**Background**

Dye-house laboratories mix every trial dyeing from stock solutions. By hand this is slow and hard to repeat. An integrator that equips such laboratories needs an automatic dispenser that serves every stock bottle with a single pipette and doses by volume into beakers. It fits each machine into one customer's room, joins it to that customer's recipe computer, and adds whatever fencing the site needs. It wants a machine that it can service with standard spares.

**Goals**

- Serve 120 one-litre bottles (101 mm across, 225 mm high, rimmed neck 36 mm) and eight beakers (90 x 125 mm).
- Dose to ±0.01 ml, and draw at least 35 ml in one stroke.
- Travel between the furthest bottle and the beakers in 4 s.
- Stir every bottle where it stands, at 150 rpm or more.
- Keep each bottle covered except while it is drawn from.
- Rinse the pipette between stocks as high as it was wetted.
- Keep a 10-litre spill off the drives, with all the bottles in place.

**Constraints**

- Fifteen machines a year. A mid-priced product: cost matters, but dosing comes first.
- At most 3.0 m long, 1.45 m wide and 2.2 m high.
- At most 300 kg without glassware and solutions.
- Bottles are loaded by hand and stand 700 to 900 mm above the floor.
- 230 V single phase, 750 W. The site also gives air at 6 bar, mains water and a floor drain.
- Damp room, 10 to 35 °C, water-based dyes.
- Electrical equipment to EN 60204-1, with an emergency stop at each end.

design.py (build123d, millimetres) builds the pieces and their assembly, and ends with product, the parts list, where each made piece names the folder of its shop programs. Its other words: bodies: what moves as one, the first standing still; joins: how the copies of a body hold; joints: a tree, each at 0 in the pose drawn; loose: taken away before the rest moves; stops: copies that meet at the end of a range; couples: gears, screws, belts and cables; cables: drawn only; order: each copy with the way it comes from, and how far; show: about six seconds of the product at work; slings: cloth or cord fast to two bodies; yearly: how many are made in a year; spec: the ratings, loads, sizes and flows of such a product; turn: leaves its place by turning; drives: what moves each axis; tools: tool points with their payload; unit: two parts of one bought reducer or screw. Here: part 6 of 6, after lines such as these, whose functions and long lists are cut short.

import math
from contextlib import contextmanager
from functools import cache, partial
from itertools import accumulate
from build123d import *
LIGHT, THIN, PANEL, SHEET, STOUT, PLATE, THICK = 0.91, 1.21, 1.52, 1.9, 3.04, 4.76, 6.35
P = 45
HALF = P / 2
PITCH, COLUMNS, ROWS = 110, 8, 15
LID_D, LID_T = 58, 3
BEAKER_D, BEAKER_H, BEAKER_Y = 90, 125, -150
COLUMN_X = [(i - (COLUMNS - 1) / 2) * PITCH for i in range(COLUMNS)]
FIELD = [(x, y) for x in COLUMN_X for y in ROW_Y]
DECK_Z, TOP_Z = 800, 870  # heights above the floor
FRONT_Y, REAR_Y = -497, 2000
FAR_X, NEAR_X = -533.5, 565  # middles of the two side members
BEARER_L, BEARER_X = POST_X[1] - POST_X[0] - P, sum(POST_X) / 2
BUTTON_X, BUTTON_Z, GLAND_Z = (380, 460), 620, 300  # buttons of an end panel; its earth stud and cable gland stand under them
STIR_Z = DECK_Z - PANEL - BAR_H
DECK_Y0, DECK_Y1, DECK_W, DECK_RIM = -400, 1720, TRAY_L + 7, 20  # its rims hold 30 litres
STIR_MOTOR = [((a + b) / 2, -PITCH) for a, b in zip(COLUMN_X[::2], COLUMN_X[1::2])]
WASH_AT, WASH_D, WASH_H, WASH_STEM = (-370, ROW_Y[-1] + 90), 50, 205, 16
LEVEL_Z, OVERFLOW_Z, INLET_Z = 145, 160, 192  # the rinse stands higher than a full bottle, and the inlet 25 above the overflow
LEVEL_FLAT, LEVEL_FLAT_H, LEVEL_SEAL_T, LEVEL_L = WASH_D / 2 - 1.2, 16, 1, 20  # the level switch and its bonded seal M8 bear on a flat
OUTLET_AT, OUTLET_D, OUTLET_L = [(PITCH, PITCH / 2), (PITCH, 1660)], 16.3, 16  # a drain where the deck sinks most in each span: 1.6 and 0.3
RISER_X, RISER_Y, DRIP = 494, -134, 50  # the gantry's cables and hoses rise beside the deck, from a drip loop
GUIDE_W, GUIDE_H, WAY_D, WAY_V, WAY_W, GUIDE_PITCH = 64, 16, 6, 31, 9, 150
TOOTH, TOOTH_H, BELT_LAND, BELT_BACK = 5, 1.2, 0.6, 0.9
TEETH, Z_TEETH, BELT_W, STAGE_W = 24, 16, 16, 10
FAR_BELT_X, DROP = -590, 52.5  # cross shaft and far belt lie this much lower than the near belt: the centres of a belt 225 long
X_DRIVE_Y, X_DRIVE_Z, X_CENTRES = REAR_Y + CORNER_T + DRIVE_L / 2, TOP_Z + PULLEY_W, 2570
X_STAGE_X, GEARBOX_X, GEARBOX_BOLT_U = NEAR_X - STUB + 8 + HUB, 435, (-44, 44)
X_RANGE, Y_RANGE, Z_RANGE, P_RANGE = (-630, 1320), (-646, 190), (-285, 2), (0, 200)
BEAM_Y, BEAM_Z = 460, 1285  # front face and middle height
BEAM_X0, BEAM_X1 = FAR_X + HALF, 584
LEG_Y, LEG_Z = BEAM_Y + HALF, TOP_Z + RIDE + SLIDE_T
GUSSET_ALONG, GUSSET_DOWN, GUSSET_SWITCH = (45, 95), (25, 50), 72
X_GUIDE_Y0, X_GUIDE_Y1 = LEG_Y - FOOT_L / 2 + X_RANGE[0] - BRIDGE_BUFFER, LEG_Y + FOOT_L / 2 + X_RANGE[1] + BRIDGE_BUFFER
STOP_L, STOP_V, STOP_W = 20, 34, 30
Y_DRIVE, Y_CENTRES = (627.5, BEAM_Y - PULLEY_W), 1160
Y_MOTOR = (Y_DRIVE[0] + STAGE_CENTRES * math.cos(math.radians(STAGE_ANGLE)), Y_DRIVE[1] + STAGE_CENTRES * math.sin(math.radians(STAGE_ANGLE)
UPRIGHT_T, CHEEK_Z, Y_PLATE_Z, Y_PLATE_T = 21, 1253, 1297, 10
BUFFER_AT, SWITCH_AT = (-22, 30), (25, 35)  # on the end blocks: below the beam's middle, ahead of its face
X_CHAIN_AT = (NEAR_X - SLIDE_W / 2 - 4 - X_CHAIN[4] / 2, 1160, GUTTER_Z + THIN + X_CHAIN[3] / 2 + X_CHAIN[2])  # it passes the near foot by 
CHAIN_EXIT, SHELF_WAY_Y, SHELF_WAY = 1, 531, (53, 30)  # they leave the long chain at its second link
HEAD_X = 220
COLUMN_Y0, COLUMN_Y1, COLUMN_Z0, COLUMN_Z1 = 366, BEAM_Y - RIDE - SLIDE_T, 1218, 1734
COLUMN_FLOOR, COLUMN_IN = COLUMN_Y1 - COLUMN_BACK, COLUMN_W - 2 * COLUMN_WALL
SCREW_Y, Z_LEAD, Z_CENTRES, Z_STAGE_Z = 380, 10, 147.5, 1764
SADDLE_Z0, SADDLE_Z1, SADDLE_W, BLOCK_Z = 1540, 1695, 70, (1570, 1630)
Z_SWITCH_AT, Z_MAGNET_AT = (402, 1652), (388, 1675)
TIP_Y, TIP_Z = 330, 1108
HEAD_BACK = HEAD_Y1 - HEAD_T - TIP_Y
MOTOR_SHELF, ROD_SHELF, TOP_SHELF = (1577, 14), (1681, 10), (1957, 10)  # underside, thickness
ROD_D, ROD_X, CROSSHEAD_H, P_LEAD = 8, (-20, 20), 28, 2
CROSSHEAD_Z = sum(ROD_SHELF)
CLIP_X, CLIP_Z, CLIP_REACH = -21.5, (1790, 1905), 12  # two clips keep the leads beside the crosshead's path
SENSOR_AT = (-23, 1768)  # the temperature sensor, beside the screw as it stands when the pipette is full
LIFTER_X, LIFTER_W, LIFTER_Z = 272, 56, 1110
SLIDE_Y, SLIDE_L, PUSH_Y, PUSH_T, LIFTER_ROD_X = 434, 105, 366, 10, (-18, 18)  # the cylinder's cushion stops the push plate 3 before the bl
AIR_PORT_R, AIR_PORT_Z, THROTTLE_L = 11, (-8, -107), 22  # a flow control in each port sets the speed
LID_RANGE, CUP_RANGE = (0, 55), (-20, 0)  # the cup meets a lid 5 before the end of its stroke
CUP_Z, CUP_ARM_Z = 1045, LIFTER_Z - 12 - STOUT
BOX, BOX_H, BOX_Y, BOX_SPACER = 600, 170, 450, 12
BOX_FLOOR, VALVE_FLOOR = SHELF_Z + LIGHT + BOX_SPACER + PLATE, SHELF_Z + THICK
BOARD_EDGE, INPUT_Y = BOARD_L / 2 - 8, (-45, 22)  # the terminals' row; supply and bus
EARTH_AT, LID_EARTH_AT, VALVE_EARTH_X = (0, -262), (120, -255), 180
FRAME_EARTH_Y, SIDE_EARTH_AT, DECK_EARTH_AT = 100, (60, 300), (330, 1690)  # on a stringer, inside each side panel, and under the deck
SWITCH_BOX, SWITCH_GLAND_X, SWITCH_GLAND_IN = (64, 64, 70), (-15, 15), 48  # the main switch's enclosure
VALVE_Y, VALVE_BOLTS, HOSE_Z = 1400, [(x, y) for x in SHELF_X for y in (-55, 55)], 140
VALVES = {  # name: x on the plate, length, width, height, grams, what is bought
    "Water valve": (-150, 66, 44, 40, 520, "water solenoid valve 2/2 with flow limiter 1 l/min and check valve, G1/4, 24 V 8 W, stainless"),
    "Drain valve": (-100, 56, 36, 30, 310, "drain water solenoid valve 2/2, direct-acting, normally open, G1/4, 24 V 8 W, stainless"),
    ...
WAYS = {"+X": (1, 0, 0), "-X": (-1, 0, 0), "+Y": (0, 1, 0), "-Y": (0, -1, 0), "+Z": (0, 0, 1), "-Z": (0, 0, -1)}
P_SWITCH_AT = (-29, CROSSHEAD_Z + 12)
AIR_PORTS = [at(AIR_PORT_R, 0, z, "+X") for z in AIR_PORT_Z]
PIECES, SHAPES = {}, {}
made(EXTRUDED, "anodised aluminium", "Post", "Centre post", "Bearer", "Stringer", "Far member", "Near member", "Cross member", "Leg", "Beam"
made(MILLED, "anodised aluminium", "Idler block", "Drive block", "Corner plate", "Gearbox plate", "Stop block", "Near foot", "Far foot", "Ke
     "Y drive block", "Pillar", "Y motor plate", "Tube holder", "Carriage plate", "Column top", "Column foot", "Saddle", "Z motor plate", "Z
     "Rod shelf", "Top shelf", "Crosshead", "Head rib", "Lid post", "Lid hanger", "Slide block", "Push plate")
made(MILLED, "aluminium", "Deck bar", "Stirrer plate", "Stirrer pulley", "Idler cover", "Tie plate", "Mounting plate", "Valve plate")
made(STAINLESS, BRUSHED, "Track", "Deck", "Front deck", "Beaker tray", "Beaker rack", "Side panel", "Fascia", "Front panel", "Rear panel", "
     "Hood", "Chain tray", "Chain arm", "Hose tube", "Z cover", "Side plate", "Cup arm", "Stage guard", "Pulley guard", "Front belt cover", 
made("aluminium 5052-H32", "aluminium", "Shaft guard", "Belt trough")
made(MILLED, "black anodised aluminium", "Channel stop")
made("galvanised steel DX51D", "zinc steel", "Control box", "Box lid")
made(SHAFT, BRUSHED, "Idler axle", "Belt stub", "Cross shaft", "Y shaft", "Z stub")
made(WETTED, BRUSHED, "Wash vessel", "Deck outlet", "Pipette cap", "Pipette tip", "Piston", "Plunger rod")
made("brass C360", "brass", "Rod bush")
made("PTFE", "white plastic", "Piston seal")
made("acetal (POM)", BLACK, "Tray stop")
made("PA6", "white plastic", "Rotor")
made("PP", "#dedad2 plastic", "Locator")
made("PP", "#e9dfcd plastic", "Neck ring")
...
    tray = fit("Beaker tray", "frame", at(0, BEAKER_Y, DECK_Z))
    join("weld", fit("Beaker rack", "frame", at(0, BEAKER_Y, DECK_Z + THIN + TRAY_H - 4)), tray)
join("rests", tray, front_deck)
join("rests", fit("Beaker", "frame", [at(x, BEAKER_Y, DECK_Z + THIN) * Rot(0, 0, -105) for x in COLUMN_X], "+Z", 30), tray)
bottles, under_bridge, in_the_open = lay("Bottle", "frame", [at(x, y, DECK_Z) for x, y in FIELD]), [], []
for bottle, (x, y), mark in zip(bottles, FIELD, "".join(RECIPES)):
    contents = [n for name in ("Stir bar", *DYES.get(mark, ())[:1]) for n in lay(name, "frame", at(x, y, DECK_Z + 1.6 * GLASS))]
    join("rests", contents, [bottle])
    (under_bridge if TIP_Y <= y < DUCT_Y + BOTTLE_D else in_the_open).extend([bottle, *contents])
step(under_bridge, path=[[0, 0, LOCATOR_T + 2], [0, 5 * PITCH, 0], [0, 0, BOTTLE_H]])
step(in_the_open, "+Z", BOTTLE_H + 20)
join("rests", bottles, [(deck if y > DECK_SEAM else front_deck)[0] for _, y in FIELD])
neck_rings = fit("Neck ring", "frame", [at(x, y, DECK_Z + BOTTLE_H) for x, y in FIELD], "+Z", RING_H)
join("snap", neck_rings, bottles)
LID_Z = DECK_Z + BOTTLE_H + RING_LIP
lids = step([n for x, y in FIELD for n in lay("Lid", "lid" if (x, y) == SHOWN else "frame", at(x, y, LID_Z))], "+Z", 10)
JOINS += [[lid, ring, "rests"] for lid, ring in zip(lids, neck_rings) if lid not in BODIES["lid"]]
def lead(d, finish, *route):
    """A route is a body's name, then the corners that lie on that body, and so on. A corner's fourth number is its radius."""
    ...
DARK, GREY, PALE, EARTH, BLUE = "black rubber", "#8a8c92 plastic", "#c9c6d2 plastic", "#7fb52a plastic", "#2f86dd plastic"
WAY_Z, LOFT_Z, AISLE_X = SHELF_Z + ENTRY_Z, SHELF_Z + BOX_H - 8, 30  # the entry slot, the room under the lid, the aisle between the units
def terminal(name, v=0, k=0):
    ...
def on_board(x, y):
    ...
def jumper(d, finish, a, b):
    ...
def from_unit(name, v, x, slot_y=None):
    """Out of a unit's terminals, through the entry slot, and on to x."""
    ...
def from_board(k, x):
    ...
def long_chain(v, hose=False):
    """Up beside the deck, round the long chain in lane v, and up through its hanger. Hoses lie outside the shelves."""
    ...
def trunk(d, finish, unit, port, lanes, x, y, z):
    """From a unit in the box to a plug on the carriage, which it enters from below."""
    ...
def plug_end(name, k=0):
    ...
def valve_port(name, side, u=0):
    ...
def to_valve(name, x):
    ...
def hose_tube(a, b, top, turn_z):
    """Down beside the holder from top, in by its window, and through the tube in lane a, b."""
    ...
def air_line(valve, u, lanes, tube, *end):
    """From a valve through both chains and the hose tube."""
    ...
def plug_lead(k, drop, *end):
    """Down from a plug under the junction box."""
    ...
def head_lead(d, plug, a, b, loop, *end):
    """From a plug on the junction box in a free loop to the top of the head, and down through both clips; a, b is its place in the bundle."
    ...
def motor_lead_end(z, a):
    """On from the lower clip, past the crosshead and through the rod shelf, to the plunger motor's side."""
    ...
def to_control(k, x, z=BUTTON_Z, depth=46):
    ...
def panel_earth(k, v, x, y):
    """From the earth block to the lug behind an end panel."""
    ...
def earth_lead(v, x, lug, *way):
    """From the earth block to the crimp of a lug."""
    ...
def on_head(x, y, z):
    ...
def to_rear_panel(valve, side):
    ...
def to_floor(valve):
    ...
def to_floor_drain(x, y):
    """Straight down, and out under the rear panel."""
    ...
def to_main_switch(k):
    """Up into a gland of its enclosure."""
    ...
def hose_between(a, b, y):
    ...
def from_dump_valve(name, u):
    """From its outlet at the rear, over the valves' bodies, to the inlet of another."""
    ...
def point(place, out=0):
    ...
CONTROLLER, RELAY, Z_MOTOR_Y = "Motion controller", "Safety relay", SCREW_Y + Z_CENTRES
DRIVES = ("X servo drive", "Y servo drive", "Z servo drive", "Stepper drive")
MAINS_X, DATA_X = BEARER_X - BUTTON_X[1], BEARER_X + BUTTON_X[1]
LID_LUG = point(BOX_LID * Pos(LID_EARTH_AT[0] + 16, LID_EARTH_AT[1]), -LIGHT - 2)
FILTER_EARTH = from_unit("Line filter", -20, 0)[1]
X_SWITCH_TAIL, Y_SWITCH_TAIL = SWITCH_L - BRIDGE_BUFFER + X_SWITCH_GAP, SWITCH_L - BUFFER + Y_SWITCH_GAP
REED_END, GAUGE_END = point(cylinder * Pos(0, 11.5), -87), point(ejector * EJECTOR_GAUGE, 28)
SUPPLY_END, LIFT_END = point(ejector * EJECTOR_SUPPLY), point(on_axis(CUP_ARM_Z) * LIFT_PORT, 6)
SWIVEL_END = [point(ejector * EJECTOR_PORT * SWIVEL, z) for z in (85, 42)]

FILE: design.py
THROTTLE_ENDS = [point(cylinder * port, THROTTLE_L) for port in AIR_PORTS]
INLET_END, OVERFLOW_END, LEVEL_END = point(on_vessel(INLET_Z, "+X"), 19), point(on_vessel(OVERFLOW_Z, "+Y"), 19), point(on_vessel(LEVEL_Z, "+X", LEVEL_FLAT + LEVEL_SEAL_T), LEVEL_L)
DRAIN_X, _, DRAIN_Z = valve_port("Drain valve", 1)
BEHIND_DECK = DECK_Y1 + 25
CABLES = [
    # mains, earth and the rails inside the box
    lead(8, DARK, "frame", (MAINS_X, REAR_Y + 260, 4), (MAINS_X, REAR_Y + 100, 4), (MAINS_X, REAR_Y + 100, GLAND_Z), (MAINS_X, REAR_Y - SWITCH_GLAND_IN, GLAND_Z, 26), *to_main_switch(0)),
    lead(8, DARK, *from_unit("Breaker", 0, 345, -215), (345, 1000, WAY_Z), (345, 1000, 480), (MAINS_X + SWITCH_GLAND_X[1], 1700, 480), *to_main_switch(1)),
    *[jumper(4, DARK, terminal(*a), terminal(*b)) for a, b in ((("Breaker", 10), ("Line filter", -10)), (("Line filter", 5), ("Contactor", -15, 1)), (("Line filter", 18), ("Control supply", -35)),
                                                               (("Contactor", -3, 1), ("Contactor", -15)), (("Contactor", -3), ("Drive supply", -50)))],
    lead(3, EARTH, "frame", (EARTH_AT[0] + 16, BOX_Y + EARTH_AT[1], BOX_FLOOR + 2), (70, BOX_Y + EARTH_AT[1], BOX_FLOOR + 2), (70, BOX_Y + EARTH_AT[1], FILTER_EARTH[2]), (70, *FILTER_EARTH[1:]), FILTER_EARTH),
    lead(3, EARTH, "frame", terminal("Earth block", -15), (*terminal("Earth block", -15)[:2], LID_LUG[2]), LID_LUG),
    lead(3, EARTH, *from_unit("Earth block", 12, 325), (325, VALVE_Y, WAY_Z), (270, VALVE_Y, VALVE_FLOOR + 2), (VALVE_EARTH_X + 16, VALVE_Y, VALVE_FLOOR + 2)),
    panel_earth(0, -8, 330, 60), panel_earth(1, 2, 335, 950),
    earth_lead(7, 320, FRAME_EARTH, (320, FRAME_EARTH_Y, WAY_Z)),
    earth_lead(16.5, 352, DECK_EARTH * Pos(0, 0, 1), (352, 1520, WAY_Z), point(DECK_EARTH * Pos(45, 0), 300)),
    earth_lead(-20, 315, SIDE_EARTHS[0] * Pos(0, 0, 1), (315, 120, WAY_Z), (-330, 120, WAY_Z), (-430, 120, 200), point(SIDE_EARTHS[0] * Pos(110, 0), 50)),  # both side panels' leads are slack
    earth_lead(-3, 385, SIDE_EARTHS[1] * Pos(0, 0, 1), (440, 190, 200), (560, 150, 200), point(SIDE_EARTHS[1] * Pos(110, 0), 40)),
    *[jumper(4, "red plastic", terminal("Drive supply", 55 - 20 * k), terminal(name, 10)) for k, name in enumerate(("Brake chopper", *DRIVES))],
    *[jumper(3, "red plastic", terminal("Control supply", v), end) for v, end in ((-15, terminal(CONTROLLER, 35)), (5, terminal(RELAY, 7.5)))],
    *[jumper(3, GREY, terminal(CONTROLLER, 25 - 10 * k), end) for k, end in enumerate([*[terminal(name, 3) for name in DRIVES], on_board(-BOARD_EDGE, INPUT_Y[1])])],
    # the safety relay: quick stop, safe torque off from drive to drive, the switch board's supply, and both contactors with their feedback
    jumper(3, GREY, terminal(RELAY, 4.5), terminal(CONTROLLER, -35)),
    *[jumper(3, "yellow plastic", a, terminal(name, -4)) for a, name in zip([terminal(RELAY, 1.5), *[terminal(name, -11) for name in DRIVES]], DRIVES)],
    jumper(3, "red plastic", terminal(RELAY, -1.5), on_board(-BOARD_EDGE, INPUT_Y[0])),
    *[jumper(3, GREY, terminal(RELAY, v), terminal("Contactor", 12, k)) for k, v in enumerate((-4.5, -7.5))],
    # buttons, and the data lead to the operator's computer
    *[lead(4, GREY, *from_unit(RELAY, v, x), (x, -200, WAY_Z), *to_control(0, u)) for v, x, u in ((-7, 395, BUTTON_X[0]), (-2.5, 405, BUTTON_X[1]))],
    lead(4, GREY, *from_unit(RELAY, 2.5, 360), (360, 1050, WAY_Z), (360, 1050, 540), (BEARER_X - BUTTON_X[0], 1700, 540), *to_control(1, BUTTON_X[0])),
    lead(6, GREY, *from_unit(CONTROLLER, -39, 420), (420, -150, WAY_Z), (DATA_X, -300, GLAND_Z), (DATA_X, FRONT_Y - 70, GLAND_Z), (DATA_X, FRONT_Y - 70, 3), (DATA_X, FRONT_Y - 180, 3)),
    # bridge motor and switches
    lead(8, DARK, *from_unit("X servo drive", 0, 530), (530, 1750, WAY_Z), (365, 1900, WAY_Z), (365, 1900, 783), (365, X_DRIVE_Y, 783), (365, X_DRIVE_Y, X_DRIVE_Z - DROP - 171),
         (GEARBOX_X - 38, X_DRIVE_Y, X_DRIVE_Z - DROP - 171)),
    lead(3, DARK, *from_unit(CONTROLLER, -33, 540), (540, -325, WAY_Z), (540, -325, 818.5), (505, -325, 818.5), (505, -325, TOP_Z + STOP_W), (NEAR_X + STOP_V, -325, TOP_Z + STOP_W),
         (NEAR_X + STOP_V, X_GUIDE_Y0 - X_SWITCH_TAIL, TOP_Z + STOP_W)),
    lead(3, DARK, *from_unit(CONTROLLER, -28, 545), (545, 1850, WAY_Z), (400, 1930, WAY_Z), (400, 1930, TOP_Z + STOP_W), (400, REAR_Y - 15, TOP_Z + STOP_W),
         (NEAR_X - STOP_V, REAR_Y - 15, TOP_Z + STOP_W), (NEAR_X - STOP_V, X_GUIDE_Y1 + X_SWITCH_TAIL, TOP_Z + STOP_W)),

    # carriage motor and switches
    lead(8, GREY, *from_unit("Y servo drive", 0, RISER_X - 17), *long_chain(-17), (X_CHAIN_AT[0] - 17, SHELF_WAY_Y - 7, 1050), (Y_MOTOR[0], 588, 1050), (Y_MOTOR[0], 588, Y_PLATE_Z - 131)),
    lead(3, DARK, *from_unit(CONTROLLER, -23, RISER_X + 16), *long_chain(16), (X_CHAIN_AT[0] + 16, SHELF_WAY_Y - 7, 985), (500, 510, 1040), (508, LEG_Y, 1100), (526, LEG_Y, 1130),
         (526, LEG_Y, BEAM_Z - P - GUSSET_SWITCH - 2.5)),
    lead(3, DARK, *from_unit(CONTROLLER, -18, RISER_X + 20.5), *long_chain(20.5), (X_CHAIN_AT[0] + 20.5, SHELF_WAY_Y - 7, 985), (508, 520, 1040), (508, 520, BEAM_Z + HALF), (470, BEAM_Y + P - 6, BEAM_Z + HALF),
         (-440, BEAM_Y + P - 6, BEAM_Z + HALF), (-490, 520, BEAM_Z + HALF), (-575, 520, BEAM_Z - SWITCH_AT[0]), (-575, BEAM_Y - SWITCH_AT[1], BEAM_Z - SWITCH_AT[0]),
         (BEAM_X0 - Y_SWITCH_TAIL, BEAM_Y - SWITCH_AT[1], BEAM_Z - SWITCH_AT[0])),
    # head motor and its brake lead; the plunger motor's and the sensors' trunks to the junction box
    trunk(8, DARK, "Z servo drive", 0, (-7, -11.5, -10.5), HEAD_X, Z_MOTOR_Y + 24.5, 1598),
    lead(4, "#4a4c56 plastic", "carriage", (HEAD_X + 8, Z_MOTOR_Y + 28, 1604), (HEAD_X + 12, Z_MOTOR_Y + 46, 1612), (HEAD_X + 12, Z_MOTOR_Y + 40, 1652), (HEAD_X + 6, Z_MOTOR_Y + 20, 1668)),
    trunk(7, DARK, "Stepper drive", 0, (2, 1, 0.5), *plug_end("Trunk plug")),
    trunk(6, DARK, CONTROLLER, -12, (10, 12.5, 10.5), *plug_end("Signal plug")),
    # vacuum switch, and on from there to the cup's reed switch; the lid slide's reed switch; the head's home switch
    plug_lead(0, 20, *hose_tube(1, -1, 1575, 1156), (GAUGE_END[0], 520, GAUGE_END[2] + 1.5), (*GAUGE_END[:2], GAUGE_END[2] + 1.5)),
    lead(3, PALE, "carriage", (*GAUGE_END[:2], GAUGE_END[2] - 1.5), (GAUGE_END[0], 470, GAUGE_END[2] - 1.5), (226, 520, 1135), (HEAD_X + 5, 520, CUP_ARM_Z - 13),
         "lid_slide", on_head(5, 45, CUP_ARM_Z - 13), on_head(5, 17, CUP_ARM_Z - 13)),
    plug_lead(1, 20, *hose_tube(1, 1, 1580, 1150), (REED_END[0], REED_END[1] + 20, LIFTER_Z), REED_END),
    plug_lead(2, 16, (HEAD_X + 46, 436, 1604), (HEAD_X + 46, 430, Z_SWITCH_AT[1] - 2), (HEAD_X + 46, Z_SWITCH_AT[0] + 9, Z_SWITCH_AT[1] - 2)),
    # plunger motor, its encoder, and its home switch, and on from there to the temperature sensor
    head_lead(4, "Motor plug", -1.8, 0, [(165, 385, 1830), (120, 348, 1862), (113, 342, 1890), "head", (125, 342, 1922), (122, 342, 1962), (158, 342, 1988)], *motor_lead_end(1658, -1.8)),
    head_lead(3, "Encoder plug", 1.3, -1.7, [(169, 388, 1832), (122, 352, 1864), (116, 346, 1890), "head", (128, 346, 1922), (119, 346, 1966), (158, 338, 1994)], *motor_lead_end(1667, 1.3)),
    head_lead(3, "Lead plug", 1.3, 1.7, [(174, 392, 1834), (118, 356, 1866), (102, 350, 1888), "head", (130, 350, 1938), (172, 348, 1990)], (CLIP_X - CLIP_REACH, HEAD_BACK - 5.1, P_SWITCH_AT[1] + 40)),
    lead(3, PALE, "head", on_head(SENSOR_AT[0], HEAD_BACK - 2, P_SWITCH_AT[1] + 40), on_head(SENSOR_AT[0], HEAD_BACK - 2, SENSOR_AT[1] - 16)),
    # stirrers, valves and the wash station's level switch
    *[lead(4, DARK, *from_board(k, 370 + 6 * k), (370 + 6 * k, y, WAY_Z), (370 + 6 * k, y, 600 + 8 * k), (x, y, 600 + 8 * k), (x, y, STIR_Z - THICK - 88)) if x < 300 else
      lead(4, DARK, *from_board(k, x), (x, y, WAY_Z), (x, y, STIR_Z - THICK - 88)) for k, (x, y) in enumerate(STIR_MOTOR)],
    *[lead(4, DARK, *from_board(k, 410 + 6 * k), *to_valve(name, 410 + 6 * k)) for k, name in enumerate(("Water valve", "Lift valve", "Drain valve"), 4)],
    *[lead(4, DARK, *from_unit(CONTROLLER, v, x), *to_valve(name, x)) for name, v, x in (("Slide valve", 5, 458), ("Vacuum valve", 11, 452))],
    lead(4, "yellow plastic", *from_unit(RELAY, 7, 428), *to_valve("Dump valve", 428)),
    lead(3, DARK, *from_unit(CONTROLLER, -1, 463), *to_valve("Air regulator", 463)),
    lead(3, DARK, *from_unit(CONTROLLER, -6, 468), (468, BEHIND_DECK, WAY_Z), (-305, BEHIND_DECK, 590), (-305, BEHIND_DECK, LEVEL_END[2]), (-305, *LEVEL_END[1:]), LEVEL_END),
    # air: supply, regulator to the vacuum valve and by the dump valve to the other two, valves to slide, ejector and lifter, ejector to the cup
    lead(8, BLUE, "frame", *to_rear_panel("Air regulator", 1), *to_floor("Air regulator")),
    *[hose_between(valve_port("Air regulator", -1, u), valve_port(name, -1), y) for name, u, y in (("Dump valve", 3, 1330), ("Vacuum valve", -3, 1285))],
    *[from_dump_valve(name, u) for name, u in (("Slide valve", 3), ("Lift valve", -3))],
    air_line("Slide valve", -3, (13, 18, 13), (-1, -1, 1550, 1168), (*THROTTLE_ENDS[0][:2], 1164), THROTTLE_ENDS[0]),
    air_line("Slide valve", 3, (-5, -5, -5), (1, 0, 1562, 1175), (*THROTTLE_ENDS[1][:2], 1153), THROTTLE_ENDS[1]),
    air_line("Vacuum valve", 0, (4, 7, 5), (-1, 0, 1556, 1140), (258, 540, 1136), (SUPPLY_END[0], 480, SUPPLY_END[2]), SUPPLY_END),
    air_line("Lift valve", 0, (-14, -18, -13), (-1, 1, 1568, LIFT_END[2]), (205, 520, LIFT_END[2], 100), "lid_slide", (LIFT_END[0], LIFT_END[1] + 35, LIFT_END[2], 100), LIFT_END),
    lead(6, BLUE, "lid_slide", on_head(19, 0, CUP_ARM_Z - 13), on_head(35, 0, CUP_ARM_Z - 15), (310, 322, 1074, 200), "carriage", (378, 322, 1076), (380, 340, 1112), *SWIVEL_END),
    # water to the wash vessel; from its foot through the drain valve, from its overflow and from the deck to the floor drain
    lead(8, BLUE, "frame", *to_rear_panel("Water valve", 1), (VALVES["Water valve"][0], REAR_Y + THIN - 24, HOSE_Z)),
    lead(6, BLUE, "frame", valve_port("Water valve", -1), (-150, 1320, valve_port("Water valve", -1)[2]), (-150, 1320, 510), (-290, BEHIND_DECK, 580), (-290, BEHIND_DECK, INLET_END[2]), (-290, *INLET_END[1:]), INLET_END),
    lead(8, GREY, "frame", (*WASH_AT, DECK_Z - WASH_STEM - 19), (*WASH_AT, 450), (DRAIN_X, 1540, DRAIN_Z), valve_port("Drain valve", 1)),
    lead(8, GREY, "frame", *to_rear_panel("Drain valve", -1), *to_floor("Drain valve")),
    lead(12, GREY, "frame", OVERFLOW_END, (WASH_AT[0], BEHIND_DECK + 15, OVERFLOW_END[2]), *to_floor_drain(WASH_AT[0], BEHIND_DECK + 15)),
    lead(12, GREY, "frame", (*OUTLET_AT[0], DECK_Z - OUTLET_L - 19), (*OUTLET_AT[0], 130), *to_floor_drain(OUTLET_AT[0][0] + 50, OUTLET_AT[0][1] + 50)),
    lead(12, GREY, "frame", (*OUTLET_AT[1], DECK_Z - OUTLET_L - 19), *to_floor_drain(*OUTLET_AT[1])),
]


# ---------------------------------------------------------------- product
def hinge(name, on, centre, axis=(0, 0, 1)):
    return {"name": name.replace("_", " "), "type": "hinge", "on": on, "moves": name, "at": list(centre), "axis": list(axis)}


def slide(name, on, centre, axis, travel, **words):
    return {"name": name.replace("_", " "), "type": "slide", "on": on, "moves": name, "at": list(centre), "axis": list(WAYS[axis]), "range": list(travel), **words}


def belted(follows, drive, wheels, belt_copy, **words):
    return {"follows": follows, "drive": drive, "between": wheels, "belt": belt_copy, **words}


def drive(joint, by, rated, peak, speed, **words):
    return {"joint": joint, "by": by, "rated": rated, "peak": peak, "speed": speed, **words}


DEGREES_A_MM = 360 / (TEETH * TOOTH)
OVER_BOTTLE = {"bridge": SHOWN[1] - TIP_Y, "carriage": SHOWN[0] - HEAD_X}
OVER_BEAKER = {"bridge": BEAKER_Y - TIP_Y, "carriage": COLUMN_X[5] - HEAD_X}
LID_LIFT = CUP_Z - LID_Z - LID_T
LID_SWING = 1.05
LID_BACK = {"lid slide": LID_RANGE[1], "lid.turn": LID_SWING}
DOSING = [  # lift a lid, fill the pipette, put the lid back, and dose into a beaker
    (OVER_BOTTLE, 1), ({"lid cup": -LID_LIFT}, 0.15), ({"lid cup": 0, "lid.slide": LID_LIFT}, 0.15), (LID_BACK, 0.3),
    ({"head": -250}, 0.8), ({"plunger": 180}, 0.9), ({"head": 0}, 0.8),
    (dict.fromkeys(LID_BACK, 0), 0.3), ({"lid cup": -LID_LIFT, "lid.slide": 0}, 0.15), ({"lid cup": 0}, 0.15),
    ({**OVER_BEAKER, "lid slide": LID_RANGE[1]}, 1), ({"head": -230}, 0.7), ({"plunger": 0}, 0.8),
]

product = {
    "name": "Single-pipette laboratory dispenser, 120 bottles",
    "yearly": 15,

    "pieces": PIECES,
    "bodies": BODIES,
    "joins": JOINS,
    "joints": [
        slide("bridge", "frame", (NEAR_X, LEG_Y, TOP_Z + WAY_W), "+Y", X_RANGE),
        slide("carriage", "bridge", (HEAD_X, BEAM_Y - WAY_W, BEAM_Z), "+X", Y_RANGE),
        slide("head", "carriage", (HEAD_X, COLUMN_FLOOR, BLOCK_Z[0]), "+Z", Z_RANGE, after={"lid slide": LID_RANGE[1], **OVER_BEAKER}),
        slide("plunger", "head", (HEAD_X, TIP_Y, CROSSHEAD_Z), "+Z", P_RANGE),
        slide("lid_slide", "carriage", (LIFTER_X, SLIDE_Y, LIFTER_Z), "+Y", LID_RANGE),
        slide("lid_cup", "lid_slide", (HEAD_X, TIP_Y, CUP_ARM_Z), "+Z", CUP_RANGE),
        {"name": "lid", "type": "turn-slide", "on": "frame", "moves": "lid", "at": [SHOWN[0] - 3000, SHOWN[1], LID_Z], "axis": [0, 0, 1], "range": {"slide": [0, LID_LIFT], "turn": [0, LID_SWING]}, "loose": True},
        hinge("cross_shaft", "frame", (GEARBOX_X, X_DRIVE_Y, X_DRIVE_Z - DROP), (1, 0, 0)),
        hinge("near_stub", "frame", (NEAR_X, X_DRIVE_Y, X_DRIVE_Z), (1, 0, 0)),
        hinge("near_idler", "frame", (NEAR_X, X_IDLER_Y, X_DRIVE_Z), (1, 0, 0)),
        hinge("far_idler", "frame", (FAR_BELT_X, X_IDLER_Y, X_DRIVE_Z - DROP), (1, 0, 0)),
        hinge("y_shaft", "bridge", (*Y_DRIVE, BEAM_Z)),
        hinge("y_motor", "bridge", (*Y_MOTOR, Y_PLATE_Z)),
        hinge("beam_idler", "bridge", (Y_DRIVE[0] - Y_CENTRES, Y_DRIVE[1], BEAM_Z)),
        hinge("z_screw", "carriage", (HEAD_X, SCREW_Y, COLUMN_Z1)),
        hinge("z_motor", "carriage", (HEAD_X, SCREW_Y + Z_CENTRES, COLUMN_Z1)),
        hinge("p_rotor", "head", (HEAD_X, TIP_Y, sum(MOTOR_SHELF))),
        *[hinge(f"stirrer_{k}", "frame", (x, y, STIR_Z)) for k, (x, y) in enumerate(STIR_MOTOR, 1)],
        *[hinge(f"rotor_{k}", "frame", (x, y, STIR_Z)) for k, (x, y) in enumerate(FIELD, 1)],
    ],
    "stops": [{"joint": joint, "at": end, "between": pair} for joint, ends, *pairs in (
        ("bridge", X_RANGE, ["Near foot-1", "Bridge buffer-1"], ["Near foot-1", "Bridge buffer-2"]),
        ("carriage", Y_RANGE, ["Carriage plate-1", "Buffer-1"], ["Belt clamp-3", "Stop pad-1"]),
        ("head", Z_RANGE, ["Saddle-1", "Buffer-4"], ["Saddle-1", "Buffer-3"]),
        ("plunger", P_RANGE, ["Crosshead-1", "Rod shelf-1"], ["Crosshead-1", "Stop collar-1"]),
    ) for end, pair in zip(ends, pairs)],
    "couples": [
        belted("cross shaft", "bridge", ["Drive pulley-2", "Belt clamp-2"], "X belt-2", ratio=-DEGREES_A_MM),
        belted("near stub", "cross shaft", ["Drive pulley-4", "Drive pulley-1"], "X stage belt-1"),
        belted("near stub", "bridge", ["Drive pulley-3", "Belt clamp-1"], "X belt-1", ratio=-DEGREES_A_MM),
        belted("near idler", "near stub", ["Idler wheel-1", "Drive pulley-3"], "X belt-1"),
        belted("far idler", "cross shaft", ["Idler wheel-2", "Drive pulley-2"], "X belt-2"),
        belted("y shaft", "carriage", ["Drive pulley-5", "Belt clamp-3"], "Y belt-1", ratio=DEGREES_A_MM),
        belted("beam idler", "y shaft", ["Idler wheel-3", "Drive pulley-5"], "Y belt-1"),
        belted("y motor", "y shaft", ["Stage pulley-2", "Stage pulley-1"], "Y stage belt-1"),
        {"follows": "z screw", "drive": "head", "ratio": -360 / Z_LEAD, "between": ["Z screw-1", "Z nut-1"], "unit": True},
        belted("z motor", "z screw", ["Z pulley-2", "Z pulley-1"], "Z belt-1"),
        {"follows": "p rotor", "drive": "plunger", "ratio": -360 / P_LEAD, "between": ["P rotor-1", "P screw-1"], "unit": True},
        *[belted(f"rotor {k + 1}", f"stirrer {k // (2 * ROWS) + 1}", [f"Rotor-{k + 1}", f"Stirrer pulley-{k // (2 * ROWS) + 1}"], f"Stirrer belt-{k // (2 * ROWS) + 1}", crossed=k % ROWS % 2 == 1)
          for k in range(len(FIELD))],
    ],
    "drives": [
        drive("bridge", ["X gearbox-1", "X motor shaft-1"], 300, 900, 500),
        drive("carriage", ["Y gearbox-1", "Y motor shaft-1"], 75, 225, 500),
        drive("head", ["Z motor-1", "Z motor shaft-1"], 180, 540, 300, brake=True),
        drive("plunger", ["P motor-1", "P rotor-1"], 150, 280, 50),
        drive("lid slide", ["Air cylinder-1", "Air rod-1"], 100, 104, 200),
        drive("lid cup", ["Vacuum lifter-1", "Cup rod-1"], 7, 8, 100),
        *[drive(f"stirrer {k + 1}", [f"Stirrer motor-{k + 1}", f"Stirrer shaft-{k + 1}"], 0.3, 0.9, 1800) for k in range(len(STIR_MOTOR))],
    ],
    "tools": [{"on": "Pipette tip-1", "at": [HEAD_X, TIP_Y, TIP_Z], "payload_kg": 0.05}],
    "slings": [["X chain-1", "frame", "bridge"], ["X chain pins-1", "frame", "bridge"], ["Y chain-1", "bridge", "carriage"], ["Y chain pins-1", "bridge", "carriage"]],
    "order": STEPS[0],
    "show": [{"move": {**move, **{f"stirrer {k + 1}": round(1200 * clock) for k in range(len(STIR_MOTOR))}}, "seconds": seconds}
             for (move, seconds), clock in zip(DOSING, accumulate(seconds for _, seconds in DOSING))],
    # Rails: 230 V 6 A from the cord by the enclosed main switch, the 30 mA breaker and the line filter; its earth ends on the lug in the box,
    #   and the earth block takes it on, each by its own lead and stud, to the lid, the valve plate, the frame, all four panels and the deck.
    #   Toothed washers and slot nuts cut through the anodised skin at every joint of the frame.
    #   48 V 12.5 A from the drive supply, which two contactors in series feed; the brake chopper takes what the axes give back.
    #   24 V 6.5 A from the control supply; 5 V 0.1 A on the switch board.
    # Bridge motor and encoder (48 V, 6 A, 18 A peak): X servo drive, 8 mm hybrid cable over the rear panel. Bridge and carriage ramp at 2 m/s2.
    # Carriage motor and encoder (48 V, 3 A, 10 A peak): Y servo drive, 8 mm hybrid cable in the long chain.
    # Head motor, encoder and brake (48 V, 3 A, 10 A peak; 24 V 0.3 A): Z servo drive and its brake output, 8 mm hybrid cable in both chains.
    # Plunger motor and encoder (48 V, 2 A): stepper drive, 7 mm hybrid cable in both chains to the junction box, and from there a 4 mm lead
    #   on a T-coded M12 power plug (63 V, 12 A) and a 3 mm lead on the only six-pin M8 plug.
    # Four stirrer motors (24 V, 0.5 A), and the water, lift and drain valves (24 V, 0.35 A at most): the switch board's outputs, 4 mm cables.
    # Slide and vacuum valves (two coils each, 24 V, 0.13 A): the controller's outputs, 4 mm cables.
    # Dump valve (24 V, 0.13 A): a contact of the safety relay, 4 mm cable. It feeds the slide and lift valves; two flow controls hold the slide to 200 mm/s.
    # Four limit switches, level switch and pressure switch (24 V): the controller's inputs, 3 mm leads.
    # Two home switches, vacuum switch and two reed switches (24 V): 3 mm leads to the junction box, and a 6 mm cable in both chains to the controller's inputs.
    # Temperature sensor (24 V, 1 uA per kelvin): the fourth core of the plunger's home switch lead and the eighth of that 6 mm cable, to the controller's analogue input,
    #   where 10 kohm across the terminals give 10 mV per kelvin. The controller corrects each stroke of the plunger by it.
    #   The slide moves only with the cup up. The head goes down into a bottle only with the slide back and the vacuum switch closed by a lid.
    # Two stop buttons and the reset button (24 V): safety relay, 4 mm cables. It gives the controller a quick stop at once, which takes the bridge 0.1 s,
    #   and drops the dump valve and the switch board's supply, so that both cylinders are vented, the stirrers stop and the water shuts. After 0.2 s it takes
    #   the torque off all four drives, which closes the head's brake, and drops both contactors; it resets only when their mirror contacts have closed.
    #   Only the vacuum valve is fed ahead of the dump valve, and keeps its state, so a lifted lid stays on the cup. There is no fan, and no guard round the bridge.
    "cables": CABLES,
    "spec": {
        "grams": 235000,
        "volts": 230,
        "watts": 750,
        "work": [{"drive": "plunger", "by": "motor", "out": "plunger", "travel": P_RANGE[1], "newtons": 40, "rated": 150}],
        "flows": [{"of": "water", "in": list(point(on_vessel(INLET_Z, "+X"), 12)), "out": list(out), "bore": 2.5}
                  for out in ((*WASH_AT, DECK_Z - WASH_STEM - 12), point(on_vessel(OVERFLOW_Z, "+Y"), 12))],
    },
}
